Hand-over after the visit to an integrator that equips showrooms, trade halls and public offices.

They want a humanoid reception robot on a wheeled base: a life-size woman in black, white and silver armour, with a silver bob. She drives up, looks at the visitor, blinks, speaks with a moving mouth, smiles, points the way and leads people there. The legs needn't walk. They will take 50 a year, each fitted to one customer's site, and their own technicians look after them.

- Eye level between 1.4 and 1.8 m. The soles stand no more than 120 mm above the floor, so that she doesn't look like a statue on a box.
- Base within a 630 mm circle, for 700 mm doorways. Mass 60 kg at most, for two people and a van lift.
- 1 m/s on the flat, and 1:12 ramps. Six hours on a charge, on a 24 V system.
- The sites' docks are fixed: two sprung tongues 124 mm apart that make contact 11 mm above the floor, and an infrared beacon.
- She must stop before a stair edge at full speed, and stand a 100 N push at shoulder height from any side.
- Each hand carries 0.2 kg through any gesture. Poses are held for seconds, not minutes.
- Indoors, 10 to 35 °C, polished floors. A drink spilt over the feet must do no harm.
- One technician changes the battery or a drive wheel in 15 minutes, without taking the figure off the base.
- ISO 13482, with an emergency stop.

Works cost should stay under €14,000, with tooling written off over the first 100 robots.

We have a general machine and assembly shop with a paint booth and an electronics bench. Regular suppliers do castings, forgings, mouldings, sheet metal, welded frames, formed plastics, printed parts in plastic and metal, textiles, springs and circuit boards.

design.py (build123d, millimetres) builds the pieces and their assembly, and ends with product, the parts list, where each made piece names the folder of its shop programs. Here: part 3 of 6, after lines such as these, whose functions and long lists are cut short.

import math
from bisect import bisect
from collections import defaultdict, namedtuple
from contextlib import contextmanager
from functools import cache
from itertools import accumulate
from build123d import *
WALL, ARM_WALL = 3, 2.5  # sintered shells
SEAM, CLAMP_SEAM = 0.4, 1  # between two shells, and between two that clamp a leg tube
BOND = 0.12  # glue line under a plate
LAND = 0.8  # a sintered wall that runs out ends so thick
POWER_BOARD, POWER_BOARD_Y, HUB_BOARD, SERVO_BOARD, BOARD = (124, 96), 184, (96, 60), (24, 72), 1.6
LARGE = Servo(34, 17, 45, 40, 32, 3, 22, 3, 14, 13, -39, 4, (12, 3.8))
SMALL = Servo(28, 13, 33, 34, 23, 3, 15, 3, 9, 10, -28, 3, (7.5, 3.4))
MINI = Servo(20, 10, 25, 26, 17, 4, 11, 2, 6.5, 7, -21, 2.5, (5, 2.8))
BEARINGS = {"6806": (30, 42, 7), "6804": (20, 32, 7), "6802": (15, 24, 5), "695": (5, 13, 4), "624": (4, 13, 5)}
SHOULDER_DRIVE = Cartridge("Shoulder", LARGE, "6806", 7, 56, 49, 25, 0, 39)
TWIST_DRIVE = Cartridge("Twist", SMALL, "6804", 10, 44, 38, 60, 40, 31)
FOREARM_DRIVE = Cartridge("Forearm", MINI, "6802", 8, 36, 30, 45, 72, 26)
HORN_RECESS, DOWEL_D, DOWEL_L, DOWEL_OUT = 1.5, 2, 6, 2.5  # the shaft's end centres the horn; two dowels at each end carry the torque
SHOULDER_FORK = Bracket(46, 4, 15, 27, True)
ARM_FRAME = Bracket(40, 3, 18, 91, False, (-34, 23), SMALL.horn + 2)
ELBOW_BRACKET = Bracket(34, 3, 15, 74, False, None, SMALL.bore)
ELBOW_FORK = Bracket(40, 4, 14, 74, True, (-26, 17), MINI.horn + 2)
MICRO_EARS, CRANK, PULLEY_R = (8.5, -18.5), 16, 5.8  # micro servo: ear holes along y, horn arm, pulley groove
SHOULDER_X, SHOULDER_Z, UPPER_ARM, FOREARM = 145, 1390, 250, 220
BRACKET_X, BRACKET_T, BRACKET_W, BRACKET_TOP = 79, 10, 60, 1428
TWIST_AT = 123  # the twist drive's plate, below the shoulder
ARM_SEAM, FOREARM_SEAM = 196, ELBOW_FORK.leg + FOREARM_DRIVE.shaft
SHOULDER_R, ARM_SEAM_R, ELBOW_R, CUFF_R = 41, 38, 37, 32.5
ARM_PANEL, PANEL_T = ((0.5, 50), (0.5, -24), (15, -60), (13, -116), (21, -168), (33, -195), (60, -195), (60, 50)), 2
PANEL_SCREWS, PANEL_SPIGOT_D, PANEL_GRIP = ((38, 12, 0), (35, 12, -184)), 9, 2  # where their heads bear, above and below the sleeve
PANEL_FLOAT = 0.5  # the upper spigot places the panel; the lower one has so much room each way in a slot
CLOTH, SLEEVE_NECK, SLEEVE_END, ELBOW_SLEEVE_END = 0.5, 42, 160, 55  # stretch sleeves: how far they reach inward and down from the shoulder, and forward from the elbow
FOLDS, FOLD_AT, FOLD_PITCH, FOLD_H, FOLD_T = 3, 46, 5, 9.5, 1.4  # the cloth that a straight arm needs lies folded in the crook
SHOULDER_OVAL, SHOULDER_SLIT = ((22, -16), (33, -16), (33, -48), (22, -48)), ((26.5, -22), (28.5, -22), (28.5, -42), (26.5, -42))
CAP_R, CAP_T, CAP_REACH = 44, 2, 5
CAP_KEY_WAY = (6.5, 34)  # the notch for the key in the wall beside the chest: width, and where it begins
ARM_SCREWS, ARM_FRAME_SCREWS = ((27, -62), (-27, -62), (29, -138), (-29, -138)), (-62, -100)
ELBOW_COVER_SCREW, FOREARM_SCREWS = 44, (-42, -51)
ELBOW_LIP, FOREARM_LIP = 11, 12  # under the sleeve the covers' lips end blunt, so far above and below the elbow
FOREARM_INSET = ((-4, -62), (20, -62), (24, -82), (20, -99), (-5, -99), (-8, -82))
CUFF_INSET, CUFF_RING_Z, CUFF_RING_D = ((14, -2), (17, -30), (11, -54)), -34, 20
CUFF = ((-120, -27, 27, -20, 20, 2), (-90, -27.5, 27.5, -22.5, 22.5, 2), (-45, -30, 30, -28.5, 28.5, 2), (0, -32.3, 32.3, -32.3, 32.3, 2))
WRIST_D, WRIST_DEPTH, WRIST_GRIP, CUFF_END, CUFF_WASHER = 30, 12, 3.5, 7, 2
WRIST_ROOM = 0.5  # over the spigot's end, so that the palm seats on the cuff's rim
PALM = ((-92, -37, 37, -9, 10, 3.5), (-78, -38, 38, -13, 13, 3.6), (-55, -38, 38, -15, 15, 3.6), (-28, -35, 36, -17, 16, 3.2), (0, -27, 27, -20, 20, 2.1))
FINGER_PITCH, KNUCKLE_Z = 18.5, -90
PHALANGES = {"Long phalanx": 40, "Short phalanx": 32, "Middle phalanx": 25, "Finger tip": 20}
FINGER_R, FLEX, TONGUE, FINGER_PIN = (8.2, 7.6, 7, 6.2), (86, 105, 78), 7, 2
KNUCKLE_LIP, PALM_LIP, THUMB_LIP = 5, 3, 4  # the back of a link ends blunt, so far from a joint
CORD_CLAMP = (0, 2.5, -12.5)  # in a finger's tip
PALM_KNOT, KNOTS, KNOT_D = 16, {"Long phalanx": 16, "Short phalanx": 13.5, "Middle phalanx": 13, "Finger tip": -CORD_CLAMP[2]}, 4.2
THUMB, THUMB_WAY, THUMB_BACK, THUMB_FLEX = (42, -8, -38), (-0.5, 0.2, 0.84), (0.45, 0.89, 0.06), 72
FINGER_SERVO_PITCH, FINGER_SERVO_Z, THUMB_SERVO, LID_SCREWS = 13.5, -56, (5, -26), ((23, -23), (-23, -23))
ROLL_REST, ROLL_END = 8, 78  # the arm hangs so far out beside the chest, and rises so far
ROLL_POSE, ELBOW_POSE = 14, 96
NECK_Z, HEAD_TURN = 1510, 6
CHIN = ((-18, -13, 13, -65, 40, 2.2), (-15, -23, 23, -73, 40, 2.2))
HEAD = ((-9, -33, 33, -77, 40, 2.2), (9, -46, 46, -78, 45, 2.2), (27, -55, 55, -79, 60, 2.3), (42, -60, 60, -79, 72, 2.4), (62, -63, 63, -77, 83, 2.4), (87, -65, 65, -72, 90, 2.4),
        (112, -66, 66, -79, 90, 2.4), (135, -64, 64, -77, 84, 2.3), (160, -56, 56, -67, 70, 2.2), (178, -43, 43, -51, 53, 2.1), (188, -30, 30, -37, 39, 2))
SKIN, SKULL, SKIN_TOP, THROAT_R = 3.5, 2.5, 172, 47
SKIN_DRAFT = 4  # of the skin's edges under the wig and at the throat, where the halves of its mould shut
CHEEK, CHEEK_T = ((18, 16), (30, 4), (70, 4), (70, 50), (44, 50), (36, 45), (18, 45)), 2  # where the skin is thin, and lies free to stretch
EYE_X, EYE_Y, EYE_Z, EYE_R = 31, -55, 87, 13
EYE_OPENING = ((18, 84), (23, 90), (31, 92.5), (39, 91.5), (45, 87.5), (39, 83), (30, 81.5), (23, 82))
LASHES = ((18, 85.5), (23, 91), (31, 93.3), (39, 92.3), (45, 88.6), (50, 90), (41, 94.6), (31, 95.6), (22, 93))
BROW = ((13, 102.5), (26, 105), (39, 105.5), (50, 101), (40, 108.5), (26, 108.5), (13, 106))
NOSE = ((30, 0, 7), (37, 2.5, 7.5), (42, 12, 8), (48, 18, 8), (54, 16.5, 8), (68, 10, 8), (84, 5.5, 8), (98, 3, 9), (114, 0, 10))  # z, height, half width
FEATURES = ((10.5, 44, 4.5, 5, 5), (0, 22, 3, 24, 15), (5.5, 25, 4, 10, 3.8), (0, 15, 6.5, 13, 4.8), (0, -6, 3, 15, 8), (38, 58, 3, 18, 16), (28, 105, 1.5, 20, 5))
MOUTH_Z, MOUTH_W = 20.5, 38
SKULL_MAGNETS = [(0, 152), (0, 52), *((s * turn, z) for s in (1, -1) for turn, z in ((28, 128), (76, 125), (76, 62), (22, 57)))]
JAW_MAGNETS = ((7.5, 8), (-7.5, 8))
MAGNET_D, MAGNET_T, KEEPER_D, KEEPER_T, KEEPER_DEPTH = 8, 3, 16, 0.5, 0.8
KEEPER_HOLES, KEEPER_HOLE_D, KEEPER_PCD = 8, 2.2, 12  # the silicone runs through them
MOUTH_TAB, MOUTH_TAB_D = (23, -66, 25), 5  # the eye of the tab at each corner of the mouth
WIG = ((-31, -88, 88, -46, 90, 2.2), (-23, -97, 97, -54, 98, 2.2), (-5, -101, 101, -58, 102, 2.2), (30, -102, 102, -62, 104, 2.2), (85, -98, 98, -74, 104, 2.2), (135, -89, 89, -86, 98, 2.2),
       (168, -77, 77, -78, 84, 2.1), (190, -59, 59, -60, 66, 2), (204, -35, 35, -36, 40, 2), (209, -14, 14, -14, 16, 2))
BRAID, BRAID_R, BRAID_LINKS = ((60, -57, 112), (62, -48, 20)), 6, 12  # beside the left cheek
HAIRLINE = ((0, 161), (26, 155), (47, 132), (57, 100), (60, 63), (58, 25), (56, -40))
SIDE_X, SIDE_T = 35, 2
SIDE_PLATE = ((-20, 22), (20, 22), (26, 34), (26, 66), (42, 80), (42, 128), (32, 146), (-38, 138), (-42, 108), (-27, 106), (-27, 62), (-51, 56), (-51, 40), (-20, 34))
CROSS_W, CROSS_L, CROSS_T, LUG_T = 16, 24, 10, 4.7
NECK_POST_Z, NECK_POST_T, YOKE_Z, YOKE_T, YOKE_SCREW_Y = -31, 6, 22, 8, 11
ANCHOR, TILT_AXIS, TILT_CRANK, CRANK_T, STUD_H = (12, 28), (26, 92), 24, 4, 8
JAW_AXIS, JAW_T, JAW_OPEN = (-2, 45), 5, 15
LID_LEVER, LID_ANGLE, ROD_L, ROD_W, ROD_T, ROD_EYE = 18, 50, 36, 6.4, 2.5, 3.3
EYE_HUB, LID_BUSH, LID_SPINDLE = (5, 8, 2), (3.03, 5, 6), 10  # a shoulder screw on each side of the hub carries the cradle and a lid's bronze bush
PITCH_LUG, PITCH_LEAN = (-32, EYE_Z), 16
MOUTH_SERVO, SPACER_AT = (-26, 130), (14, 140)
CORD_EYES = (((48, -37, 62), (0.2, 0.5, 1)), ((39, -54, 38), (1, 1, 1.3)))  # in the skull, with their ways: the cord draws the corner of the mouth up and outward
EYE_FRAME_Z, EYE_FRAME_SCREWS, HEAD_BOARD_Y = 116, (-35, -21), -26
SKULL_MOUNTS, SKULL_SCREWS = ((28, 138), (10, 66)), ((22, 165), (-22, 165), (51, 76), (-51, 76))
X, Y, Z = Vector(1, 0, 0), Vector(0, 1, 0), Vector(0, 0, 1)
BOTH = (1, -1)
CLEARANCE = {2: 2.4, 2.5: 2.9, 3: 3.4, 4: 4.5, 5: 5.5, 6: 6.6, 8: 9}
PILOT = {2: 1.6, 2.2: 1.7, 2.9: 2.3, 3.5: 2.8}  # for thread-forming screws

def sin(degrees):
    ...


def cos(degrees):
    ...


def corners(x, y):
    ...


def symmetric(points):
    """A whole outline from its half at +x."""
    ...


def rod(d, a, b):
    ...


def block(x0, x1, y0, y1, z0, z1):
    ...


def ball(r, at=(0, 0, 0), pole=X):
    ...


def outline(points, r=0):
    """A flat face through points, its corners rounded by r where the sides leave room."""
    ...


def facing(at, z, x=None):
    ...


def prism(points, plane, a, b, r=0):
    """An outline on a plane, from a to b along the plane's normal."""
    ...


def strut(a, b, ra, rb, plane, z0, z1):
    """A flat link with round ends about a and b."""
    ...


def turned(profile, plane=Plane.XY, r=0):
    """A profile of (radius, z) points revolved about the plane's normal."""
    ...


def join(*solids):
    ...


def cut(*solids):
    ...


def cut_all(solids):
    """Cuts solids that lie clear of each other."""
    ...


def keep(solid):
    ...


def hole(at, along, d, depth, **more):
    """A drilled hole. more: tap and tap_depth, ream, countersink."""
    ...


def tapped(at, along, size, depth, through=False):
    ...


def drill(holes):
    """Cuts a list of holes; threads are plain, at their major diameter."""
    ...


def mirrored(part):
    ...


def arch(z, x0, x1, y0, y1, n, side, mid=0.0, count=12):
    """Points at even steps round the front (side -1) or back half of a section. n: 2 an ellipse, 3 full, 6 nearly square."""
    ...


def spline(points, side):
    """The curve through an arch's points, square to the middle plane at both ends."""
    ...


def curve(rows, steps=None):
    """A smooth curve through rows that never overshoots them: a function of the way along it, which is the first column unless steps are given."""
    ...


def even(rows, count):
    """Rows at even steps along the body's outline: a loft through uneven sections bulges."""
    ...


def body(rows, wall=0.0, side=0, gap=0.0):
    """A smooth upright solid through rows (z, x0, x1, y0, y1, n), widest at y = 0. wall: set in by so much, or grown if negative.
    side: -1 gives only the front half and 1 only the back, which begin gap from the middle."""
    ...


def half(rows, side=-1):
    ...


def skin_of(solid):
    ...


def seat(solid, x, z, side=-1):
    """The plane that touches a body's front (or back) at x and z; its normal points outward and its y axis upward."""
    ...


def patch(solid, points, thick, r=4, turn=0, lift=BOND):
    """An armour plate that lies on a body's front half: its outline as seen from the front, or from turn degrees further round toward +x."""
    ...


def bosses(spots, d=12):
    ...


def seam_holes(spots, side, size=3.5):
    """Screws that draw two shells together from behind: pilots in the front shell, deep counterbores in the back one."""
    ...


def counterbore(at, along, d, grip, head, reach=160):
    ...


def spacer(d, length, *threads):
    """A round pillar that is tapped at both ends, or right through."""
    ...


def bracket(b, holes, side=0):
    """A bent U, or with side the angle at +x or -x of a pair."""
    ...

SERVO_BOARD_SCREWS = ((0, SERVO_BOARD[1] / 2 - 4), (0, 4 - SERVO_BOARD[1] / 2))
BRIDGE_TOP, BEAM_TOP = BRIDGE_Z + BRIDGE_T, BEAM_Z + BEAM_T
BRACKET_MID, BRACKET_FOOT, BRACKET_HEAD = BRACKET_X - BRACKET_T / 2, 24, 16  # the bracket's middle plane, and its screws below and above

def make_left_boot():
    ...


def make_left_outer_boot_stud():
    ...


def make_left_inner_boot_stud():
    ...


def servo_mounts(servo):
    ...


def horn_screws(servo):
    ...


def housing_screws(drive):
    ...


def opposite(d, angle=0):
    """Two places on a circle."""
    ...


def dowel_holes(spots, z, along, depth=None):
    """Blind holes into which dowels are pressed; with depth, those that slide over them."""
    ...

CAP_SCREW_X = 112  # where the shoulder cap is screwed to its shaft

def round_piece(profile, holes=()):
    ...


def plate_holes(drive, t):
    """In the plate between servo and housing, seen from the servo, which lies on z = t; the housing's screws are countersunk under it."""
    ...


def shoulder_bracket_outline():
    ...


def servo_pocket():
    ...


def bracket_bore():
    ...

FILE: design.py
def shoulder_bracket_holes():
    return [*(hole((x, y, BRACKET_T), -Z, CLEARANCE[3], BRACKET_T + 1) for x, y in housing_screws(SHOULDER_DRIVE)), *(hole((x, y, BRACKET_T), -Z, CLEARANCE[4], BRACKET_T + 1) for x, y in servo_mounts(LARGE)),
            *dowel_holes(opposite(SHOULDER_DRIVE.pcd, -SHOULDER_DRIVE.dowel_angle), BRACKET_T, -Z, BRACKET_T + 2)]


def shoulder_bracket_edge_holes():
    return [*(tapped((s * BRACKET_FOOT, BEAM_TOP - SHOULDER_Z, BRACKET_T / 2), Y, 5, 11) for s in BOTH), *(tapped((s * BRACKET_HEAD, BRACKET_TOP - SHOULDER_Z, BRACKET_T / 2), -Y, 4, 9) for s in BOTH)]


def make_shoulder_bracket():
    """Its outer face lies on z = 0; the servo sits in the pocket."""
    with BuildPart() as plate:
        extrude(shoulder_bracket_outline(), amount=BRACKET_T)
        extrude(servo_pocket().translate((0, 0, LARGE.horn_h)), amount=BRACKET_T, mode=Mode.SUBTRACT)
        extrude(bracket_bore(), amount=BRACKET_T, mode=Mode.SUBTRACT)
        drill([*shoulder_bracket_holes(), *shoulder_bracket_edge_holes()])
    return plate.part


def neck_plate_blank():
    with BuildSketch() as blank:
        add(outline(symmetric([(BRACKET_X, -24), (BRACKET_X, 24), (30, 24), (20, 35)]), 4).rotate(Axis.Z, 180))
        with Locations(*corners(BRACKET_MID, BRACKET_HEAD)):
            Circle(CLEARANCE[4] / 2, mode=Mode.SUBTRACT)
    return blank.sketch


def neck_plate_holes():
    return plate_holes(TWIST_DRIVE, SMALL.horn_h)


def make_neck_plate():
    """Drawn upside down: the servo hangs under it, with its long end to the back."""
    with BuildPart() as plate:
        extrude(neck_plate_blank(), amount=SMALL.horn_h)
        drill(neck_plate_holes())
    return plate.part


def shaft_end_holes(servo, t, dowels=True, **mouth):
    """In the piece that is screwed to a shaft's end. mouth: the bore's countersink."""
    return [hole((0, 0, t), -Z, servo.bore, t + 1, **mouth), *(hole((x, y, 0), Z, CLEARANCE[servo.screw], t + 1) for x, y in horn_screws(servo)), *dowel_holes(opposite(servo.pcd) * dowels, 0, Z, t + 2)]


def leg_hole(b, side, y, z, d=None, **more):
    """A hole through one leg of a bracket, from the outside."""
    at = (side * (b.inner / 2 + b.t), y, z)
    return hole(at, -X * side, d, b.t + 2, **more) if d else tapped(at, -X * side, 3, b.t, True)


def cheek_holes(b, servo):
    """A fork's leg at +x is screwed to the horn; the other takes the idler bearing."""
    seat_d = BEARINGS["695"][1]
    return [*(leg_hole(b, 1, y, b.leg + z, CLEARANCE[servo.screw]) for y, z in horn_screws(servo)), leg_hole(b, -1, 0, b.leg, seat_d - 0.2, ream=seat_d - 0.01)]


def shoulder_fork_holes():
    """The arm's cable bends out of the wide, countersunk bore into the 6 mm that the roll servo's round nose leaves free at every angle."""
    return [*shaft_end_holes(LARGE, SHOULDER_FORK.t, countersink=LARGE.bore + 2.4), *cheek_holes(SHOULDER_FORK, LARGE)]


def arm_frame_holes():
    b = ARM_FRAME
    return [*plate_holes(TWIST_DRIVE, b.t), *(leg_hole(b, s, y, TWIST_AT + z, CLEARANCE[4]) for s in BOTH for y, z in servo_mounts(LARGE)), *(leg_hole(b, s, 0, TWIST_AT + z) for s in BOTH for z in ARM_FRAME_SCREWS)]


ELBOW_Z = UPPER_ARM - TWIST_AT - TWIST_DRIVE.shaft  # the elbow's axis, from the twist shaft's end


def elbow_bracket_holes():
    b = ELBOW_BRACKET
    return [*shaft_end_holes(SMALL, b.t), *(leg_hole(b, s, y, ELBOW_Z + z, CLEARANCE[3], countersink=6.9) for s in BOTH for y, z in servo_mounts(SMALL)), *(leg_hole(b, s, t * 8, ELBOW_Z - ELBOW_COVER_SCREW) for s in BOTH for t in BOTH)]


def elbow_fork_holes():
    b = ELBOW_FORK
    return [*plate_holes(FOREARM_DRIVE, b.t), *cheek_holes(b, SMALL), *(leg_hole(b, s, 0, b.leg + z) for s in BOTH for z in FOREARM_SCREWS)]


def make_shoulder_fork():
    return bracket(SHOULDER_FORK, shoulder_fork_holes())


def make_arm_frame_a():
    return bracket(ARM_FRAME, arm_frame_holes(), 1)


def make_arm_frame_b():
    return bracket(ARM_FRAME, arm_frame_holes(), -1)


def make_elbow_bracket():
    return bracket(ELBOW_BRACKET, elbow_bracket_holes(), 1)


def make_elbow_fork_a():
    return bracket(ELBOW_FORK, elbow_fork_holes(), 1)


def make_elbow_fork_b():
    return bracket(ELBOW_FORK, elbow_fork_holes(), -1)

# ---------------------------------------------------------------- arm covers: the left arm, hanging; each has its joint's centre at the origin

def limb_form(r, straight, end=None):
    """A ball of radius r that runs on as a cylinder to z = straight, and from there tapers to end (radius, z)."""
    way = math.copysign(1, straight)
    side = [Edge.make_three_point_arc((0, -way * r), (r * cos(45), -way * r * sin(45)), (r, 0)), Edge.make_line((r, 0), (r, straight))]
    if end:
        side.append(Edge.make_tangent_arc((r, straight), (0, way), end))
    last = side[-1] @ 1
    face = Face(Wire([*side, *Wire.make_polygon([last, (0, last.Y), (0, -way * r)], False).edges()]))
    return Solid.revolve(Plane((0, 0, 0), x_dir=-X, z_dir=Y) * face, 360, Axis.Z)


def upper_arm_form(grow=0.0, seam=Y):
    length = ARM_SEAM + 4
    return capsule(SHOULDER_R + grow, ARM_SEAM_R + grow, length).rotate(Axis.Z, Y.get_signed_angle(-seam, Z)) & block(-60, 60, -60, 60, -length, 60)


def sector(r, a, b):
    """The outline of a wide wedge between two angles."""
    return [(0, 0), *((r * cos(a + (b - a) * k / 4), r * sin(a + (b - a) * k / 4)) for k in range(5))]


def panel_spigots(d, start=PANEL_GRIP):
    return [rod(d, Vector(p) - X * start, Vector(p) + X * 10) for p in PANEL_SCREWS]


def panel_sockets(d, start=PANEL_GRIP):
    """A round one above, and one below that is drawn out along the arm."""
    x, y, z = PANEL_SCREWS[1]
    return [panel_spigots(d, start)[0], strut((y, z - PANEL_FLOAT), (y, z + PANEL_FLOAT), d / 2, d / 2, Plane.YZ, x - start, x + 10)]


def upper_arm(side):
    frame = ARM_FRAME.inner / 2 + ARM_FRAME.t
    mounts = [*(rod(10, (0, frame, z), (0, 60, z)) for z in ARM_FRAME_SCREWS), *panel_sockets(PANEL_SPIGOT_D + 4, 9.5)] * (side > 0)
    r = LARGE.horn / 2 + 2
    with BuildPart() as shell:
        join(upper_arm_form(seam=-Y * side) & block(-60, 60, side * SEAM / 2, side * 60, -ARM_SEAM, 60))
        cut(upper_arm_form(-ARM_WALL, -Y * side).cut(*bosses(ARM_SCREWS, 8), *mounts))
        cut(prism(sector(80, 180 - ROLL_END - 12, 180 - ROLL_REST + 2), Plane.XZ, -r - 2, r + 2))  # slot for the pitch shaft and the cap's saddle
        cut(*(rod(2 * r + 4, (0, 0, 0), (70 * cos(a), 0, 70 * sin(a))) for a in (180 - ROLL_REST + 2, 180 - ROLL_END - 4)))
        cut_all(seam_holes(ARM_SCREWS, side, 2.9))
        if side > 0:
            cut_all(counterbore((0, frame - 1, z), Y, CLEARANCE[3], 6, 6.5) for z in ARM_FRAME_SCREWS)
            cut(*panel_sockets(PANEL_SPIGOT_D + 0.5), *panel_spigots(PILOT[2.9], 10))
    return shell.part


@cache
def make_left_upper_arm_front():
    return upper_arm(-1)


@cache
def make_left_upper_arm_back():
    return upper_arm(1)


@cache
def make_left_arm_panel():
    """It is screwed to the back shell over the sleeve. With cap and panel off and the sleeve unzipped, every screw of the shells lies open."""
    outside = upper_arm_form(PANEL_T, -X)
    with BuildPart() as panel:
        join(outside & prism(ARM_PANEL, Plane.XZ, -60, 60, 25))
        join((upper_arm_form(PANEL_T + 0.7, -X) & prism(SHOULDER_OVAL, Plane.XZ, 0, 60, 5.2)).cut(prism(SHOULDER_SLIT, Plane.XZ, -1, 60, 0.9)))
        cut(upper_arm_form(BOND, -X).cut(*panel_spigots(PANEL_SPIGOT_D)))
        cut(upper_arm_form(CLOTH + 2 * BOND, -X) & block(-99, 99, -60, 60, -SLEEVE_END - 1, 1).rotate(Axis.Y, ROLL_POSE))
        cut(rod(47, (0, 0, 0), (-70 * cos(ROLL_END), 0, 70 * sin(ROLL_END))))  # it clears the cap with the arm raised
        cut_all(panel_sockets(3.3, PANEL_GRIP + 1))
        cut_all(panel_sockets(6, 0))
    return panel.part


def make_shoulder_cap():
    """It rides on the pitch shaft and covers the slot in the upper arm."""
    shaft, inner = LARGE.horn / 2 + 0.25, SHOULDER_R / cos(ROLL_REST) + 1.6
    x0, rim = -inner + 7.8, CAP_R + CAP_T
    about_x = Plane((0, 0, 0), x_dir=-Z, z_dir=X)
    back = -inner + 4.7  # the wall beside the chest
    screw, (key, notch) = CAP_SCREW_X - SHOULDER_X, CAP_KEY_WAY
    with BuildPart() as cap:
        join(turned([(0, back), (28, back), (rim + 2, x0), (rim - 0.5, 2 * CAP_REACH), (0, 2 * CAP_REACH)], about_x, 2))
        cut(turned([(0, back + 1.8), (27, back + 1.8), (CAP_R + 2, x0 + 2), (CAP_R, 0), (0, 0)], about_x), ball(CAP_R) & block(0, CAP_REACH + 1, -60, 60, -60, 60))
        join(rod(2 * shaft + 4.4, (back + 1, 0, 0), (-SHOULDER_FORK.leg - 3.2, 0, 0)))
        cut(rod(2 * shaft + 0.1, (-60, 0, 0), (0, 0, 0)))
        keep(block(-60, CAP_REACH, -60, 60, 0, 60))
        cut(counterbore((screw, 0, 0), Z, CLEARANCE[3], shaft + 1.8, key), block(-60, screw, -key / 2, key / 2, notch, 60))
    return cap.part


def armpit_form(grow):
    """The upper arm as it hangs, and the pitch shaft."""
    return upper_arm_form(grow, -Y).rotate(Axis.Y, -ROLL_POSE).fuse(rod(LARGE.horn + 0.5 + 2 * grow, (0, 0, 0), (-60, 0, 0)))


@cache
def make_shoulder_sleeve_a():
    """The half at -y. The sleeve runs from the pitch shaft down the arm, and is drawn taut over the slot in the armpit as the arm rises."""
    with BuildPart() as sleeve:
        join(armpit_form(BOND + CLOTH) & block(-SLEEVE_NECK, 150, -60, 0, -SLEEVE_END, -SEAM))
        cut(armpit_form(BOND))
    return sleeve.part


def make_shoulder_sleeve_b():
    return mirrored(make_shoulder_sleeve_a())


ELBOW_FLEX, ELBOW_SLICE, ELBOW_TOP = 110, ELBOW_FORK.inner / 2, UPPER_ARM - ARM_SEAM - 1


def crook(way, gap=2.0):
    """What a link of the elbow leaves free for the other at full bend: all beyond the plane that halves the angle. way: 1 for the upper link."""
    a = (180 - ELBOW_FLEX) / 2
    return prism([(-150 * sin(a), way * (150 * cos(a) + gap / sin(a))), (0, way * gap / sin(a)), (0, way * gap), (80, way * gap), (80, -way * 150), (-150, -way * 150)], Plane.YZ, -60, 60)


@cache
def make_elbow_cover_a():
    """The half at +x."""
    top, leg = ELBOW_TOP, ELBOW_BRACKET.inner / 2 + ELBOW_BRACKET.t
    form = lambda grow: limb_form(ELBOW_R + grow, top + 4)
    spots = [(leg, s * 8, ELBOW_COVER_SCREW) for s in BOTH]
    cheek = math.sqrt(ELBOW_R**2 - ELBOW_SLICE**2) + 0.8
    with BuildPart() as cover:
        join(form(0) & block(SEAM / 2, 60, -60, 60, -60, top))
        cut(form(-ARM_WALL).cut(*(rod(9, p, Vector(p) + X * 30) for p in spots)))
        cut(crook(1).cut(ball(ELBOW_R + 0.2) & block(-60, ELBOW_SLICE - 0.5, -60, 60, -60, ELBOW_LIP)), rod(2 * cheek, (ELBOW_SLICE - 0.5, 0, 0), (60, 0, 0)))
        cut(prism(sector(60, 270 - ELBOW_FLEX - 14, 270 + 14), Plane.YZ, -1, 3.5))  # slot for the cable
        cut(block(-60, 60, -60, -30, 36, 60), block(-60, 19, -60, -20, 36, 60))  # the crook's edge ends blunt
        cut_all(counterbore(Vector(p) - X, X, CLEARANCE[3], 6, 6.5) for p in spots)
    return cover.part


def make_elbow_cover_b():
    return mirrored(make_elbow_cover_a())


def forearm_form(grow=0.0):
    return limb_form(ELBOW_R + grow, -45, (CUFF_R + grow, -FOREARM_SEAM - 1))


@cache
def make_forearm_shell_a():
    """The half at +x; its cheek covers the side of the elbow."""
    leg = ELBOW_FORK.inner / 2 + ELBOW_FORK.t
    spots = [(leg, 0, z) for z in FOREARM_SCREWS]
    cheek = math.sqrt(ELBOW_R**2 - ELBOW_SLICE**2)
    with BuildPart() as shell:
        join(forearm_form() & block(SEAM / 2, 60, -60, 60, -FOREARM_SEAM + 0.8, 60))
        cut(forearm_form(-ARM_WALL).cut(*(rod(9, p, Vector(p) + X * 30) for p in spots)))
        cut(crook(-1).cut(rod(2 * cheek - 1, (-60, 0, 0), (60, 0, 0))), ball(ELBOW_R + 0.9) & block(-60, ELBOW_SLICE + 0.6, -60, 60, -60, 60))
        cut(block(-60, ELBOW_SLICE + 0.6, 0, 60, -FOREARM_LIP, 0))
        cut_all(counterbore(Vector(p) - X, X, CLEARANCE[3], 5, 6.5) for p in spots)
    return shell.part


def make_forearm_shell_b():
    return mirrored(make_forearm_shell_a())


def bent_elbow_form(grow):
    """Upper arm and forearm, mitred on the plane that halves their angle, with folds that are highest in the crook and run out at its sides."""
    a, r, t = ELBOW_POSE / 2, ELBOW_R - 0.5 + grow, FOLD_T / 2 + grow
    mitre = Plane((0, 0, 0), X, (0, sin(a), cos(a)))
    upper = limb_form(ELBOW_R + grow, 80).split(mitre)
    rib = Face(Wire([Edge.make_three_point_arc((r - t, -t), (r, 0), (r - t, t)), *Wire.make_polygon([(r - t, t), (0, t), (0, -t), (r - t, -t)], False).edges()]))
    fold = Solid.revolve(Plane.YZ * rib, 360, Axis.Z)
    forearm = upper.fuse(*(fold.translate((0, -FOLD_H - 0.5, FOLD_AT + k * FOLD_PITCH)) for k in range(FOLDS)))
    return upper.fuse(forearm.mirror(mitre))


@cache
def make_elbow_sleeve_a():
    """The half at +x. It has 83 of cloth along the crook: enough down to 40 degrees of bend, and a straight arm stretches it by a third."""
    with BuildPart() as sleeve:
        join(bent_elbow_form(BOND + CLOTH) & block(0, 60, -ELBOW_SLEEVE_END, 60, -60, ELBOW_TOP))
        cut(bent_elbow_form(BOND))
    return sleeve.part


def make_elbow_sleeve_b():
    return mirrored(make_elbow_sleeve_a())


@cache
def make_left_forearm_inset():
    with BuildPart() as inset:
        join(forearm_form(1.6) & prism(FOREARM_INSET, Plane.YZ, 0, 60, 10))
        cut(forearm_form(BOND))
    return inset.part


WRIST_Z = FOREARM_SEAM - FOREARM
CUFF_BOARD_Z = WRIST_Z + WRIST_DEPTH + WRIST_ROOM + SERVO_BOARD[1] / 2


def cuff_holes():
    return dowel_holes(opposite(MINI.pcd), 0, -Z, DOWEL_OUT + 1.5)


def make_cuff():
    """The forearm below its twist joint; the hand's board slides into its rails. Its palm side is -y."""
    edge, top = SERVO_BOARD[0] / 2, CUFF_BOARD_Z + SERVO_BOARD[1] / 2 + 0.2
    with BuildPart() as cuff:
        join(body(CUFF))
        rails = [block(s * (edge - 1.2), s * 40, -3, 3 + BOARD, WRIST_Z, top + 3) for s in BOTH]
        cut((body(CUFF, ARM_WALL) & block(-40, 40, -40, 40, WRIST_Z + WRIST_DEPTH, -CUFF_END)).cut(*rails))
        cut(rod(WRIST_D + 0.6, (0, 0, WRIST_Z - 1), (0, 0, WRIST_Z + WRIST_DEPTH + WRIST_ROOM)), block(-edge - 0.3, edge + 0.3, -0.3, BOARD + 0.3, WRIST_Z, top))
        drill([hole((0, 0, 0), -Z, MINI.bore, CUFF_END + 1), *(hole((x, y, 0), -Z, CLEARANCE[2], CUFF_END + 1) for x, y in horn_screws(MINI)), *cuff_holes()])
        cut_all(counterbore((0, 0, WRIST_Z + WRIST_DEPTH / 2), X * s, 3.3, WRIST_D / 2 + WRIST_GRIP, 6.2) for s in BOTH)
    return cuff.part


def make_cuff_inset():
    """It carries the forearm's inset on toward the back of the hand."""
    r = CUFF_RING_D / 2
    with BuildPart() as inset:
        join(patch(half(CUFF, 1), symmetric(CUFF_INSET), 1.6, 8, 180))
        join(turned([(r - 3, -2), (r, -2), (r, 2.6), (r - 3, 2.6)], seat(half(CUFF, 1), 0, CUFF_RING_Z, 1), 0.8).cut(half(CUFF, 1).translate(Y)))
    return inset.part


def cuff_washer_blank():
    return Face(Wire.make_circle(10))


def cuff_washer_holes():
    return [hole((0, 0, 0), Z, MINI.bore, CUFF_WASHER + 1, countersink=MINI.bore + 1), *shaft_end_holes(MINI, CUFF_WASHER, False)[1:]]


def make_cuff_washer():
    """It spreads the load of the four screws over the cuff's nylon end."""
    with BuildPart() as washer:
        extrude(cuff_washer_blank(), amount=CUFF_WASHER)
        drill(cuff_washer_holes())
    return washer.part


# ---------------------------------------------------------------- hand: the left one, palm toward -y, thumb at +x

def knuckle_relief(z, way, flex, r, x0=-20, x1=20):
    """What a link leaves free at a joint, outside the knuckle's disc: the next link's room, up to the plane that halves the angle at full bend. way: 1 if the link lies above the joint."""
    a = (180 - flex) / 2
    room = [(-40 * sin(a), z + way * (40 * cos(a) + 0.3 / sin(a))), (0, z + way * 0.3 / sin(a)), (0, z + way * 0.3), (30, z + way * 0.3), (30, z - way * 40), (-40, z - way * 40)]
    return prism(room, Plane.YZ, x0, x1).cut(rod(2 * r + 0.2, (x0 - 1, 0, z), (x1 + 1, 0, z)))


def tongue_slot(x, z, r):
    return rod(2 * r + 0.8, (x - TONGUE / 2 - 0.3, 0, z), (x + TONGUE / 2 + 0.3, 0, z))


def fork_back(x, z, lip):
    """Opens the back of a fork, so that the wall behind the tongue ends blunt."""
    return block(x - TONGUE / 2 - 0.3, x + TONGUE / 2 + 0.3, 0, 12, z, z + lip)


def capsule(r0, r1, length):
    """Two balls, at the origin and length below it, and the cone that touches both."""
    s = (r0 - r1) / length
    c = math.sqrt(1 - s * s)
    a, b = (r0 * c, -r0 * s), (r1 * c, -length - r1 * s)
    rim = [Edge.make_three_point_arc((0, r0), (r0 * cos(45), r0 * sin(45)), a), Edge.make_line(a, b), Edge.make_three_point_arc(b, (r1 * cos(45), -length - r1 * sin(45)), (0, -length - r1)), Edge.make_line((0, -length - r1), (0, r0))]
    return Solid.revolve(Plane.YZ.rotated((0, 0, 180)) * Face(Wire(rim)), 360, Axis.Z)


def phalanx(name, k):
    """The k-th link of a finger: a tongue at its root, a fork at its tip, and a channel for the tendon and the return cord."""
    length, r0, r1, last = PHALANGES[name], FINGER_R[k], FINGER_R[k + 1], k == 2
    with BuildPart() as link:
        join(capsule(r0, r1, length - r1 * last))
        cut(knuckle_relief(0, -1, FLEX[k], r0), *(rod(2 * r0 + 1.2, (s * TONGUE / 2, 0, 0), (s * 12, 0, 0)) for s in BOTH))
        cut(block(-1, 1, -r1 + 2, r1 - 2, -length - r1 if not last else -r0 - 2, 0).fuse(rod(2 * r0 + 2, (-1, 0, 0), (1, 0, 0))).cut(rod(7, (-2, 0, 0), (2, 0, 0))))
        cut(block(-1, 1, r1 - 2, 12, -KNUCKLE_LIP - LAND, 0))
        if last:  # both cords are drawn taut, and clamped under a screw in the nail's place
            cut(counterbore(Vector(CORD_CLAMP) - Y * 5.5, Y, PILOT[2.2], 5.5, 5), block(-1, 1, CORD_CLAMP[1], r1 - 2, CORD_CLAMP[2], -r0))
        else:
            cut(knuckle_relief(-length, 1, FLEX[k + 1], r1), tongue_slot(0, -length, r1), rod(FINGER_PIN, (-12, 0, -length), (12, 0, -length)))
            cut(fork_back(0, -length, KNUCKLE_LIP))
            cut(rod(KNOT_D, (0, 1.5, -KNOTS[name]), (0, 12, -KNOTS[name])))  # pocket for the knot
        cut(rod(FINGER_PIN + 0.4, (-12, 0, 0), (12, 0, 0)))
    return link.part


def make_long_phalanx():
    return phalanx("Long phalanx", 0)


def make_short_phalanx():
    return phalanx("Short phalanx", 0)


def make_middle_phalanx():
    return phalanx("Middle phalanx", 1)


def make_finger_tip():
    return phalanx("Finger tip", 2)


KNUCKLES = [((1.5 - k) * FINGER_PITCH, KNUCKLE_Z) for k in range(4)]  # index to little finger
EAR_Y = -1  # the finger servos' ears lie on this plane


def thumb_frame(side=1):
    up, back = (Vector(side * x, y, z) for x, y, z in (THUMB_WAY, THUMB_BACK))
    return Plane((side * THUMB[0], *THUMB[1:]), x_dir=back.cross(up), z_dir=up)


def finger_servo_places(side=1):
    """Index to little finger, then the thumb."""
    return [*(facing((side * (1.5 - k) * FINGER_SERVO_PITCH, EAR_Y, FINGER_SERVO_Z), -Y, -X) for k in range(4)), facing((side * THUMB_SERVO[0], EAR_Y, THUMB_SERVO[1]), -Y, -Z * side)]


def palm_lid_room(gap):
    return prism(symmetric([(27.5 + gap, -68 - gap), (27.5 + gap, -17 + gap)]), Plane.XZ, 0, 40, 5)


@cache
def make_left_palm():
    thumb, r, servos = thumb_frame(), FINGER_R[0], finger_servo_places()
    ears = [(place * Pos(0, y, 0)).position for place in servos for y in MICRO_EARS]
    seats = [*(rod(5, p, p + Y * 20) for p in ears), *(rod(6, (x, -9, z), (x, 20, z)) for x, z in LID_SCREWS)]
    fork_wall = thumb * rod(2 * r + 3, (-TONGUE / 2 - 1.4, 0, 0), (TONGUE / 2 + 1.4, 0, 0))
    with BuildPart() as palm:
        join(body(PALM))
        cut(knuckle_relief(KNUCKLE_Z, 1, FLEX[0], 0, -45, 45))
        join(turned([(0, -35.5), (r, -35.5), (r, 35.5), (0, 35.5)], Plane((0, 0, KNUCKLE_Z), x_dir=Z, z_dir=X), 2))
        join(thumb * capsule(13, r, 26).translate((0, 0, 26)).cut(knuckle_relief(0, 1, FLEX[0], r)))
        join(turned([(0, 0), (WRIST_D / 2, 0), (WRIST_D / 2, WRIST_DEPTH - 0.8), (WRIST_D / 2 - 0.8, WRIST_DEPTH), (0, WRIST_DEPTH)]))
        cut((body(PALM, 2.0) & block(-40, 40, -40, 40, -69, -4)).cut(*seats, fork_wall), rod(WRIST_D - 12, (0, 0, -6), (0, 0, WRIST_DEPTH)))
        cut(palm_lid_room(0.2).cut(*seats))
        cut_all(tongue_slot(x, z, r) for x, z in KNUCKLES)
        cut_all(fork_back(x, z, PALM_LIP) for x, z in KNUCKLES)
        cut_all(prism([(x - 3, z), (x + 3, z), (u + 6.4, -66), (u - 6.4, -66)], Plane.XZ, -5, 7.5).cut(seats[2 * k]) for k, (x, z) in enumerate(KNUCKLES) for u in [(1.5 - k) * FINGER_SERVO_PITCH])  # ways for the tendons
        cut(thumb * tongue_slot(0, 0, r), thumb * block(-1.2, 1.2, -5, 5, 0, 24), thumb * rod(FINGER_PIN, (-30, 0, 0), (30, 0, 0)))
        cut(thumb * fork_back(0, 0, THUMB_LIP), (thumb * block(-6, 0, -5, 5, r + 3, 24)).cut(*seats))  # the thumb's tendon way opens square into the palm
        cut(rod(FINGER_PIN, (-40, 0, KNUCKLE_Z), (40, 0, KNUCKLE_Z)))  # right through, so that a punch drives both pins out
        cut_all([thumb * counterbore((0, 3, PALM_KNOT), Y, 1.8, 4.5, KNOT_D, 12), *(counterbore((0.8 * x, 6, z + PALM_KNOT), Y, 1.8, 3.5, KNOT_D) for x, z in KNUCKLES)])  # for the cords' knots
        cut_all([*(rod(PILOT[2.2], p - Y, p + Y * 7) for p in ears),
                 *(rod(PILOT[2.2], (x, -10, z), (x, -1, z)) for x, z in LID_SCREWS), rod(PILOT[2.9], (-20, 0, WRIST_DEPTH / 2), (20, 0, WRIST_DEPTH / 2))])
    return palm.part


@cache
def make_left_palm_lid():
    with BuildPart() as lid:
        join(body(PALM) & palm_lid_room(0))
        cut(body(PALM, 2.0).cut(*(rod(6, (x, -9, z), (x, -30, z)) for x, z in LID_SCREWS)))
        cut_all(counterbore((x, -8, z), -Y, 2.6, 2.5, 4.6) for x, z in LID_SCREWS)
    return lid.part


# ---------------------------------------------------------------- head: skin, skull and wig

def relief(x, y, z):
    """How far the face stands before the smooth head at a point of it."""
    _, high, wide = curve(NOSE)(z)
    rise = high * math.exp(-((x / wide) ** 2))
    rise += sum(h * math.exp(-(((x - s * a) / w) ** 2) - ((z - b) / t) ** 2) for a, b, h, w, t in FEATURES for s in (BOTH if a else [1]))
    from_eye = math.hypot(abs(x) - EYE_X, z - EYE_Z)
    lid = y - EYE_Y + (EYE_R + 4) * (1 - (from_eye / 23) ** 2)  # the lids bulge over the eyeball
    return (rise + lid + math.hypot(rise - lid, 2.5)) / 2 if lid > -40 else rise


@cache
def face_form():
    wires = []
    for row in even((*CHIN, *HEAD[:-2], curve(HEAD)(SKIN_TOP)), 72):
        points = arch(*row, -1, -SEAM, 60)
        edge = spline([p - Y * relief(*p) * min(1, (-SEAM - p.Y) / 30) for p in points], -1)
        wires.append(Wire([edge, Edge.make_line(edge @ 1, edge @ 0)]))
    return Solid.make_loft(wires)


def throat(r):
    return strut((0, 0), (0, 60), r, r, Plane.XY, -40, 10)


def skin_limit():
    """The skin's upper edge falls toward the brow."""
    return prism([(0, -60), (0, SKIN_TOP), (-125 * cos(SKIN_DRAFT), SKIN_TOP - 125 * sin(SKIN_DRAFT)), (-125, -60)], Plane.YZ, -100, 100)


def skin_throat():
    """The skin's opening for the neck widens toward the back."""
    rise = 120 * sin(SKIN_DRAFT)
    sides = strut((0, 0), (0, 60), THROAT_R, THROAT_R + 60 * sin(SKIN_DRAFT), Plane.XY, -55, 25)
    return sides & prism([(-120, -40 + rise), (120, -40 - rise), (120, 10 + rise), (-120, 10 - rise)], Plane.YZ, -100, 100)


def face_openings():
    """What the core of the face mould takes out beside the head itself: eye sockets, eyes, mouth and throat."""
    eyes = [prism([(s * x, z) for x, z in EYE_OPENING], Plane.XZ, 50, 110, 8) for s in BOTH]
    sockets = [Solid.revolve(Face(Wire([Edge.make_three_point_arc((0, -EYE_R - 2.3), ((EYE_R + 2.3) * cos(45), -(EYE_R + 2.3) * sin(45)), (EYE_R + 2.3, 0)), *Wire.make_polygon([(EYE_R + 2.3, 0), (EYE_R + 2.3, 20), (0, 20), (0, -EYE_R - 2.3)], False).edges()])), 360, Axis.Y).translate((s * EYE_X, EYE_Y, EYE_Z)) for s in BOTH]
    mouth = prism(symmetric([(0, MOUTH_Z + 0.3), (7, MOUTH_Z + 1), (MOUTH_W / 2, MOUTH_Z + 0.9), (MOUTH_W / 2, MOUTH_Z - 0.3), (7, MOUTH_Z - 0.4), (0, MOUTH_Z - 1.1)]), Plane.XZ, 50, 110, 0.5)
    ends = [rod(2, (s * MOUTH_W / 2, -50, MOUTH_Z + 0.3), (s * MOUTH_W / 2, -110, MOUTH_Z + 0.3)) for s in BOTH]  # round, so that the slit doesn't tear on
    return [*sockets, *eyes, mouth.fuse(*ends), skin_throat()]


@cache
def magnet_seat(turn, z):
    """The plane in which a magnet meets its keeper, inside the skin; its normal points outward."""
    out = Vector(sin(turn), -cos(turn), 0)
    point, normal = max(skin_of(body(HEAD, SKIN, -1, -1.0)).find_intersection_points(Axis((0, 0, z), out)), key=lambda hit: hit[0].dot(out))
    return Plane(point, x_dir=Z.cross(normal), z_dir=normal).offset(KEEPER_DEPTH)


def at_magnets(spots, d, a, b):
    """Round bodies on the magnets' axes, from a to b outward from their faces."""
    return [magnet_seat(*spot) * rod(d, (0, 0, a), (0, 0, b)) for spot in spots]


def magnet_bosses(spots):
    return at_magnets(spots, MAGNET_D + 4, -MAGNET_T - 1.5, 0)


def magnet_pockets(spots):
    return at_magnets(spots, MAGNET_D + 0.3, -MAGNET_T, 0)


def behind_skin():
    """The room for skull and jaw, into which the skin's tabs reach. Each magnet stands in a recess, so that the skin can't slide."""
    x, y, z = MOUTH_TAB
    cheeks = [body(HEAD, CHEEK_T, -1, -1.0) & prism([(s * u, v) for u, v in CHEEK], Plane.XZ, -0.5, 100, 5) for s in BOTH]
    tabs = [rod(MOUTH_TAB_D, (s * x, -100, z), (s * x, y + 2.5, z)) for s in BOTH]
    return body(HEAD, SKIN, -1, -1.0).fuse(*cheeks, *at_magnets((*SKULL_MAGNETS, *JAW_MAGNETS), MAGNET_D + 0.4, -MAGNET_T, 0)).cut(*tabs)


def skin_keeper_blank():
    with BuildSketch() as blank:
        Circle(KEEPER_D / 2)
        with PolarLocations(KEEPER_PCD / 2, KEEPER_HOLES):
            Circle(KEEPER_HOLE_D / 2, mode=Mode.SUBTRACT)
    return blank.sketch


def make_skin_keeper():
    with BuildPart() as keeper:
        extrude(skin_keeper_blank(), amount=KEEPER_T)
    return keeper.part


def skin_keepers():
    return [magnet_seat(*spot) * make_skin_keeper() for spot in (*SKULL_MAGNETS, *JAW_MAGNETS)]


def make_face_skin():
    """Of platinum silicone, Shore 00-30: stretching its cheeks takes 0.2 N m at the jaw. It is laid on the shut skull, and peels off it."""
    with BuildPart() as face:
        join(face_form())
        keep(skin_limit())
        cut(behind_skin(), *face_openings())
        cut_all(skin_keepers())
    return face.part


@cache
def make_left_lashes():
    with BuildPart() as lashes:
        join(patch(face_form(), LASHES, 1.6, 3))
    return lashes.part


@cache
def make_left_eyebrow():
    with BuildPart() as brow:
        join(patch(face_form(), BROW, 0.9, 4))
    return brow.part


def make_wig():
    """A bob with a centre parting; its hair is drawn as one solid"""
    wires, widest = [], HEAD[6]
    for row in even(WIG, 22):
        edges = []
        for side in BOTH:
            points = arch(*row, side, count=30)
            edges.append(spline([Vector(p.X * f, p.Y * f, p.Z) for j, p in enumerate(points) for f in [1 + 0.011 * math.sin(2.3 * abs(j - 15) - 1.57) * (0 < j < 30)]], side))  # locks
        wires.append(Wire(edges))
    with BuildPart() as wig:
        join(Solid.make_loft(wires))
        cut(prism(symmetric(HAIRLINE), Plane.XZ, 20, 120, 40))
        top, end = (Vector(p) for p in BRAID)
        for k in range(BRAID_LINKS):
            join(ball(BRAID_R, top + (end - top) * k / (BRAID_LINKS - 1) + X * 1.6 * (-1) ** k, Y))
        cut(body(((-40, *widest[1:]), (40, *widest[1:]), *HEAD[6:]), -2.0))
        cut(prism([*((r[3] + 2.5, r[0] - 1.5) for r in WIG[5:]), (20, WIG[-1][0] - 3), (20, 230), (-110, 230), (-110, WIG[5][0])], Plane.YZ, -1, 1, 30))  # parting
    return wig.part


# ---------------------------------------------------------------- head: skull and mechanism

SIDE_OUT = SIDE_X + SIDE_T
JAW_X = SIDE_X + MINI.horn_h
SKULL_TOP = HEAD[-1][0]


def skull_half(side, outside, z0, z1, kept=()):
    """The front skull lies under the skin; the back one is bare."""
    room = body(HEAD, outside + SKULL, side, -1.0) & block(-90, 90, -110, 110, HEAD[0][0] + SKULL, SKULL_TOP - SKULL - 1)
    return (body(HEAD, outside, side, 0.0 if side > 0 else -1.0) & block(-90, 90, side * SEAM / 2, side * 110, z0, z1)).cut(room.cut(*kept) if kept else room)


def make_skull_front():
    eyes = [[Vector(s * x, y, z) for x, y, z in eye] for s in BOTH for eye in CORD_EYES]
    lugs = [rod(5, p - Vector(p.X, p.Y).normalized() * 2.4, p + Vector(p.X, p.Y).normalized() * 20) for p, _ in eyes]
    with BuildPart() as skull:
        join(skull_half(-1, SKIN + BOND, MOUTH_Z + 3, SKULL_TOP - 1, [*bosses(SKULL_SCREWS, 7), *magnet_bosses(SKULL_MAGNETS), *lugs]))
        cut(prism(symmetric([(50, EYE_Z - 19), (50, EYE_Z + 23)]), Plane.XZ, 30, 110, 14))  # window for the eyes
        cut_all(strut((s * MOUTH_TAB[0], MOUTH_TAB[2] - 1), (s * (MOUTH_TAB[0] + 5), MOUTH_TAB[2] + 4), 5, 5, Plane.XZ, 40, 100) for s in BOTH)  # room for the tabs to travel
        cut_all([*seam_holes(SKULL_SCREWS, -1, 2.9), *magnet_pockets(SKULL_MAGNETS), *(rod(1.6, p - way.normalized() * 3.5, p + way.normalized() * 3.5) for p, way in eyes)])
    return skull.part


def make_skull_back():
    spots = [(s * SIDE_OUT, y, z) for s in BOTH for y, z in SKULL_MOUNTS]
    with BuildPart() as skull:
        join(skull_half(1, 0.0, MOUTH_Z + 3, SKULL_TOP + 1, [*bosses(SKULL_SCREWS, 9), *(rod(9, p, (2 * p[0], *p[1:])) for p in spots)]))
        cut(*seam_holes(SKULL_SCREWS, 1, 2.9), *(counterbore((s * (SIDE_OUT - 1), y, z), X * s, 3.3, 4, 6.2) for s in BOTH for y, z in SKULL_MOUNTS))
    return skull.part


def jaw_holes():
    """The bearing's seat is reamed, with room for its retaining compound."""
    seat_d = BEARINGS["624"][1]
    return [hole((-JAW_X - JAW_T, *JAW_AXIS), X, seat_d - 0.2, JAW_T + 3, ream=seat_d + 0.03)]


def make_jaw():
    """A chin with two magnets for the skin, and two branches: the left one on its servo's horn, the right one on a bearing."""
    with BuildPart() as jaw:
        join(skull_half(-1, SKIN + BOND, HEAD[0][0] + BOND, MOUTH_Z - 2, magnet_bosses(JAW_MAGNETS)) & block(-90, 90, -110, -17, -30, 30))
        join(*(strut(JAW_AXIS, (-24, 15), 9.5, 5, Plane.YZ, *sorted((s * JAW_X, s * (JAW_X + JAW_T)))) & body(HEAD, SKIN + 0.6, 0) for s in BOTH))
        cut(throat(THROAT_R - 10).translate((0, -10, 0)))
        cut_all(magnet_pockets(JAW_MAGNETS))
        drill(jaw_holes())
        cut_all(rod(CLEARANCE[2], (0, JAW_AXIS[0] + y, JAW_AXIS[1] + z), (60, JAW_AXIS[0] + y, JAW_AXIS[1] + z)) for y, z in horn_screws(MINI))
    return jaw.part


NECK_SHAFT_TOP = BRACKET_TOP + SMALL.horn_h + TWIST_DRIVE.shaft
RISER_L = NECK_Z + NECK_POST_Z - NECK_SHAFT_TOP
RISER = ((SMALL.bore / 2, 0), (11.5, 0), (12, 0.5), (12, RISER_L - 0.5), (11.5, RISER_L), (SMALL.bore / 2, RISER_L))


def riser_holes():
    return [*(hole((x, y, RISER_L), -Z, CLEARANCE[3], RISER_L + 1) for x, y in horn_screws(SMALL)), *dowel_holes(opposite(SMALL.pcd), 0, Z, DOWEL_OUT + 1.5), *dowel_holes(opposite(SMALL.pcd, 90), RISER_L, -Z)]


def make_neck_riser():
    return round_piece(RISER, riser_holes())


LUG_X, LUG_Y, LUG_W = CROSS_W / 2 + 0.3, CROSS_L / 2 + 0.3, 12
POST_FLOOR, LUG_TOP = NECK_POST_Z + NECK_POST_T, 6


def neck_post_outline():
    return outline(symmetric([(LUG_X + LUG_T + 0.5, -12), (LUG_X + LUG_T + 0.5, ANCHOR[1] + 4.5)]), 4)

def neck_post_uprights():
    """Two lugs for the pitch pin, and the anchor of the push rods."""
    return [*(outline([(s * LUG_X, -LUG_W / 2), (s * (LUG_X + LUG_T), -LUG_W / 2), (s * (LUG_X + LUG_T), LUG_W / 2), (s * LUG_X, LUG_W / 2)], 1) for s in BOTH), outline(symmetric([(ANCHOR[0], ANCHOR[1] - 4), (ANCHOR[0], ANCHOR[1] + 4)]), 2)]


def neck_post_holes():
    return [hole((0, 0, POST_FLOOR), -Z, SMALL.bore, NECK_POST_T + 1), *(hole((x, y, POST_FLOOR), -Z, CLEARANCE[3], NECK_POST_T + 1) for x, y in horn_screws(SMALL)),
            *dowel_holes(opposite(SMALL.pcd, 90), NECK_POST_Z, Z, NECK_POST_T + 2)]


def neck_post_cross_holes():
    return [hole((LUG_X + LUG_T, 0, 0), -X, 3.8, 2 * (LUG_X + LUG_T) + 2, ream=3.98), *(tapped((s * ANCHOR[0], ANCHOR[1], 0), -X * s, 3, 4.8) for s in BOTH),
            hole((0, ANCHOR[1] + 4, 0), -Y, 7.5, 8.5)]  # the last lets the roll screw and its key pass


def make_neck_post():
    with BuildPart() as post:
        extrude(neck_post_outline().translate((0, 0, NECK_POST_Z)), amount=NECK_POST_T)
        for face in neck_post_uprights():
            extrude(face.translate((0, 0, POST_FLOOR)), amount=LUG_TOP - POST_FLOOR)
        drill([*neck_post_holes(), *neck_post_cross_holes()])
    return post.part


def neck_cross_outline():
    return outline(symmetric([(CROSS_W / 2, -CROSS_L / 2), (CROSS_W / 2, CROSS_L / 2)]), 1.5)


def neck_cross_holes():
    return [hole((CROSS_W / 2, 0, 0), -X, 3.9, CROSS_W + 2, ream=4.05), *(hole((0, s * CROSS_L / 2, 0), -Y * s, 2.5, 8.7, tap=3, tap_depth=7.8) for s in BOTH)]


def make_neck_cross():
    with BuildPart() as cross:
        extrude(neck_cross_outline(), amount=CROSS_T / 2, both=True)
        drill(neck_cross_holes())
    return cross.part


def head_yoke_outline():
    return outline(symmetric([(SIDE_X, -LUG_Y - LUG_T), (SIDE_X, LUG_Y + LUG_T)]), 2)


def head_yoke_lugs():
    return [outline([(-LUG_W / 2 + 1, s * LUG_Y), (LUG_W / 2 - 1, s * LUG_Y), (LUG_W / 2 - 1, s * (LUG_Y + LUG_T)), (-LUG_W / 2 + 1, s * (LUG_Y + LUG_T))], 1) for s in BOTH]


def head_yoke_holes():
    return [hole((0, LUG_Y + LUG_T, 0), -Y, 3.9, 2 * (LUG_Y + LUG_T) + 2, ream=4.05), *(tapped((x, y, YOKE_Z + YOKE_T / 2), -X * x / SIDE_X, 3, 8) for x, y in corners(SIDE_X, YOKE_SCREW_Y))]


def make_head_yoke():
    with BuildPart() as yoke:
        extrude(head_yoke_outline().translate((0, 0, YOKE_Z)), amount=YOKE_T)
        for face in head_yoke_lugs():
            extrude(face.translate((0, 0, -5)), amount=YOKE_Z + 5)
        drill(head_yoke_holes())
    return yoke.part


def polar(at, r, angle):
    return (at[0] + r * cos(angle), at[1] + r * sin(angle))


# The face's linkages, in y and z
LID_PIN = polar((EYE_Y, EYE_Z), LID_LEVER, LID_ANGLE)
LID_CRANK_PIN = polar(LID_PIN, ROD_L, 0)
LID_SERVO = polar(LID_CRANK_PIN, -CRANK, LID_ANGLE)
PITCH_CRANK_PIN = polar(PITCH_LUG, ROD_L, PITCH_LEAN - 90)
PITCH_SERVO = polar(PITCH_CRANK_PIN, -CRANK, PITCH_LEAN)
HORN_FACE = 7.5  # a micro servo's arm, above its ears
ROD_X = SIDE_X - HORN_FACE - 0.3  # the outer face of the rods
LEVER_X = ROD_X - ROD_T - 0.3
TAIL_Y, TAIL_LOW = EYE_Y + CRANK, EYE_Z - 2 - HORN_FACE
YAW_SERVO_Y = TAIL_Y + CRANK


def micro_servos(side):
    """Where a side plate takes its micro servos: the axis, and the way of the long end, in degrees from +y."""
    return [(LID_SERVO, 90), (MOUTH_SERVO, 0), *[(PITCH_SERVO, 0)] * (side < 0)]


def side_plate_blank(side):
    holes = [(*TILT_AXIS, SMALL.horn + 2), *((TILT_AXIS[0] + x, TILT_AXIS[1] - y, CLEARANCE[3]) for x, y in servo_mounts(SMALL)), (*SPACER_AT, CLEARANCE[3]),
             *((s * YOKE_SCREW_Y, YOKE_Z + YOKE_T / 2, CLEARANCE[3]) for s in BOTH), *((y, EYE_FRAME_Z, 3.2) for y in EYE_FRAME_SCREWS)]
    holes += [(*JAW_AXIS, MINI.horn + 1), *((JAW_AXIS[0] - y, JAW_AXIS[1] + x, CLEARANCE[2.5]) for x, y in servo_mounts(MINI))] if side > 0 else [(*JAW_AXIS, 3.1)]
    with BuildSketch() as blank:
        add(outline(SIDE_PLATE, 4))
        for y, z, d in holes:
            with Locations((y, z)):
                Circle(d / 2, mode=Mode.SUBTRACT)
        for at, way in micro_servos(side):
            with Locations(polar(at, 5, way)):
                Rectangle(20.4, 8.4, rotation=way, mode=Mode.SUBTRACT)
    return blank.sketch


def side_plate_holes(side):
    ears = [(*polar(at, -y, way), PILOT[2.2] + 0.1) for at, way in micro_servos(side) for y in MICRO_EARS]
    return [hole((y, z, SIDE_T), -Z, d, SIDE_T + 1) for y, z, d in (*ears, *((*at, PILOT[2.9] + 0.1) for at in SKULL_MOUNTS))]


def side_plate(side):
    with BuildPart() as plate:
        extrude(side_plate_blank(side), amount=SIDE_T)
        drill(side_plate_holes(side))
    return plate.part


def make_left_side_plate():
    return side_plate(1)


def make_right_side_plate():
    return side_plate(-1)


HEAD_SPACER = (7, 2 * SIDE_X, 3, 9)


def make_head_spacer():
    return spacer(*HEAD_SPACER)


def tilt_crank_blank():
    return strut((0, 0), (0, -TILT_CRANK), 11, 5, Plane.XY, -1, 0).faces().sort_by(Axis.Z)[-1]


def tilt_crank_holes():
    return [tapped((0, -TILT_CRANK, CRANK_T), -Z, 3, CRANK_T, True), *(hole((x, y, CRANK_T), -Z, CLEARANCE[3], CRANK_T + 1) for x, y in horn_screws(SMALL))]


def make_tilt_crank():
    with BuildPart() as crank:
        extrude(tilt_crank_blank(), amount=CRANK_T)
        drill(tilt_crank_holes())
    return crank.part


HEAD_BOARD_Z = EYE_FRAME_Z + 10


def make_eye_frame():
    """It joins the side plates, and carries the eyes' hub and the head's board."""
    posts = [(0, HEAD_BOARD_Y + y) for _, y in SERVO_BOARD_SCREWS]
    with BuildPart() as frame:
        join(block(-SIDE_X, SIDE_X, EYE_FRAME_SCREWS[0] - 4, EYE_FRAME_SCREWS[1] + 4, EYE_FRAME_Z - 4, EYE_FRAME_Z + 4))
        join(strut(*posts, 4, 4, Plane.XY, EYE_FRAME_Z - 4, EYE_FRAME_Z + 4), *(rod(6, (*p, EYE_FRAME_Z), (*p, HEAD_BOARD_Z)) for p in posts))
        join(strut((EYE_Y, EYE_Z), (-42, EYE_FRAME_Z - 1), 4, 4.5, Plane.YZ, -3.9, 3.9))
        cut_all([rod(EYE_HUB[0] + 0.1, (-5, EYE_Y, EYE_Z), (5, EYE_Y, EYE_Z)), *(rod(PILOT[2.2], (*p, HEAD_BOARD_Z), (*p, HEAD_BOARD_Z - 7)) for p in posts),
                 *(rod(PILOT[2.9], (s * SIDE_X, y, EYE_FRAME_Z), (s * (SIDE_X - 10), y, EYE_FRAME_Z)) for s in BOTH for y in EYE_FRAME_SCREWS)])
    return frame.part


def make_eye_hub():
    return spacer(*EYE_HUB)


def make_eye_cradle():
    """It pitches about the eyes' centres, and carries both eyeballs and their yaw servo."""
    low, high, bar = EYE_Z - 2, EYE_Z + 2, EYE_Y + EYE_R + 1
    with BuildPart() as cradle:
        join(block(-EYE_X - 3.5, EYE_X + 3.5, bar, bar + 5, low, high), block(-12, 22, bar + 5, YAW_SERVO_Y + 7, low, high), *(rod(5, (-y, YAW_SERVO_Y, low), (-y, YAW_SERVO_Y, high + 2)) for y in MICRO_EARS))
        for s in BOTH:
            join(strut((s * EYE_X, EYE_Y), (s * EYE_X, bar + 1.5), 3.5, 3.4, Plane.XY, low, high), strut((EYE_Y, EYE_Z), (bar + 2, EYE_Z), 4, 1.9, Plane.YZ, *sorted((s * 4.2, s * 7.7))))
            cut(rod(2.3, (s * EYE_X, EYE_Y, low - 1), (s * EYE_X, EYE_Y, high + 1)))
        join(strut((bar + 3, EYE_Z), PITCH_LUG, 1.9, 3, Plane.YZ, -LEVER_X, -LEVER_X + 6))
        cut(rod(3.2, (-9, EYE_Y, EYE_Z), (9, EYE_Y, EYE_Z)), block(-5.2, 15.2, YAW_SERVO_Y - 4.2, YAW_SERVO_Y + 4.2, low - 1, high + 1))
        cut_all(rod(PILOT[2.2], (-y, YAW_SERVO_Y, low), (-y, YAW_SERVO_Y, high + 2)) for y in MICRO_EARS)
        cut(rod(PILOT[2], (-LEVER_X, *PITCH_LUG), (-LEVER_X + 7, *PITCH_LUG)))
        cut(rod(2, (-40, EYE_Y, EYE_Z), (40, EYE_Y, EYE_Z)))  # the key reaches the lids' screws through the tongues
    return cradle.part


IRIS_D, IRIS_BACK = 11.5, -8


def make_eyeball():
    """It looks toward -y. The cradle's tongue enters the slot at the back, and the link bar takes its tail."""
    low = TAIL_LOW - EYE_Z
    with BuildPart() as eye:
        join(ball(EYE_R, pole=Y), strut((0, 6), (0, CRANK), 3.5, 3, Plane.XY, low, low + 4.5))
        cut(prism([(-4.6, 0), (4.6, 0), (14, 15), (-14, 15)], Plane.XY, -2.3, 2.3), rod(8, (0, 0, -2.3), (0, 0, 2.3)))
        cut(rod(IRIS_D + 0.2, (0, IRIS_BACK, 0), (0, -15, 0)), rod(2, (3.4, IRIS_BACK - 1, 3.8), (3.4, 14, 3.8)))
        cut(rod(2, (0, 0, -14), (0, 0, 14)), rod(PILOT[2], (0, CRANK, low), (0, CRANK, low + 5)))
    return eye.part


def make_eye_link():
    with BuildPart() as link:
        with BuildSketch():
            SlotCenterToCenter(2 * EYE_X, ROD_W)
            with Locations((0, 2.2)):
                SlotCenterToCenter(4.6, ROD_W + 0.4, rotation=90)
                SlotCenterToCenter(4.6, ROD_EYE, rotation=90, mode=Mode.SUBTRACT)
            with Locations((EYE_X, 0), (-EYE_X, 0)):
                Circle(ROD_EYE / 2, mode=Mode.SUBTRACT)
        extrude(amount=ROD_T)
    return link.part


def make_face_rod():
    with BuildPart() as link:
        with BuildSketch():
            with Locations((ROD_L / 2, 0)):
                SlotCenterToCenter(ROD_L, ROD_W)
            with Locations((0, 0), (ROD_L, 0)):
                Circle(ROD_EYE / 2, mode=Mode.SUBTRACT)
        extrude(amount=ROD_T)
    return link.part


@cache
def make_left_eyelid():
    """About the eyes' axis, with x as in the head. It is bonded to its bush while a shim holds it off the eyeball."""
    inner, outer, hub = EYE_R + 0.6, EYE_R + 1.8, (8.1, 13.7)
    arc = lambda r, a, b: Edge.make_three_point_arc(*(polar((EYE_X, 0), r, t) for t in (a, (a + b) / 2, b)))
    ends = [polar((EYE_X, 0), r, t) for r, t in ((outer, 154), (inner, 161), (inner, 30), (outer, 30))]
    rim = [arc(outer, 30, 154), *Wire.make_polygon([ends[0], (11, ends[0][1]), (11, 3), (hub[1], 3), (hub[1], ends[1][1]), ends[1]], False).edges(), arc(inner, 161, 30), Edge.make_line(ends[2], ends[3])]
    pin = (LID_PIN[0] - EYE_Y, LID_PIN[1] - EYE_Z)
    with BuildPart() as lid:
        join(Solid.revolve(Face(Wire(rim)).rotate(Axis.X, LID_ANGLE - 12), 158 - LID_ANGLE + 12, Axis.X), prism(symmetric([(4.2, -3), (4.2, 4)]), Plane.YZ, *hub, 1))
        join(strut(polar((0, 0), 9, LID_ANGLE), pin, 2.2, 3, Plane.YZ, LEVER_X - 5, LEVER_X).cut(ball(inner + 0.3, (EYE_X, 0, 0))))
        cut(strut((0, 0), (0, -8), *[LID_BUSH[1] / 2 + BOND] * 2, Plane.YZ, 0, hub[1] + 1))
        cut(rod(PILOT[2], (LEVER_X - 6, *pin), (LEVER_X + 1, *pin)))
    return lid.part


# ---------------------------------------------------------------- the right side's covers

def make_right_boot():
    return mirrored(make_left_boot())


def make_right_outer_boot_stud():
    return mirrored(make_left_outer_boot_stud())


def make_right_inner_boot_stud():
    return mirrored(make_left_inner_boot_stud())
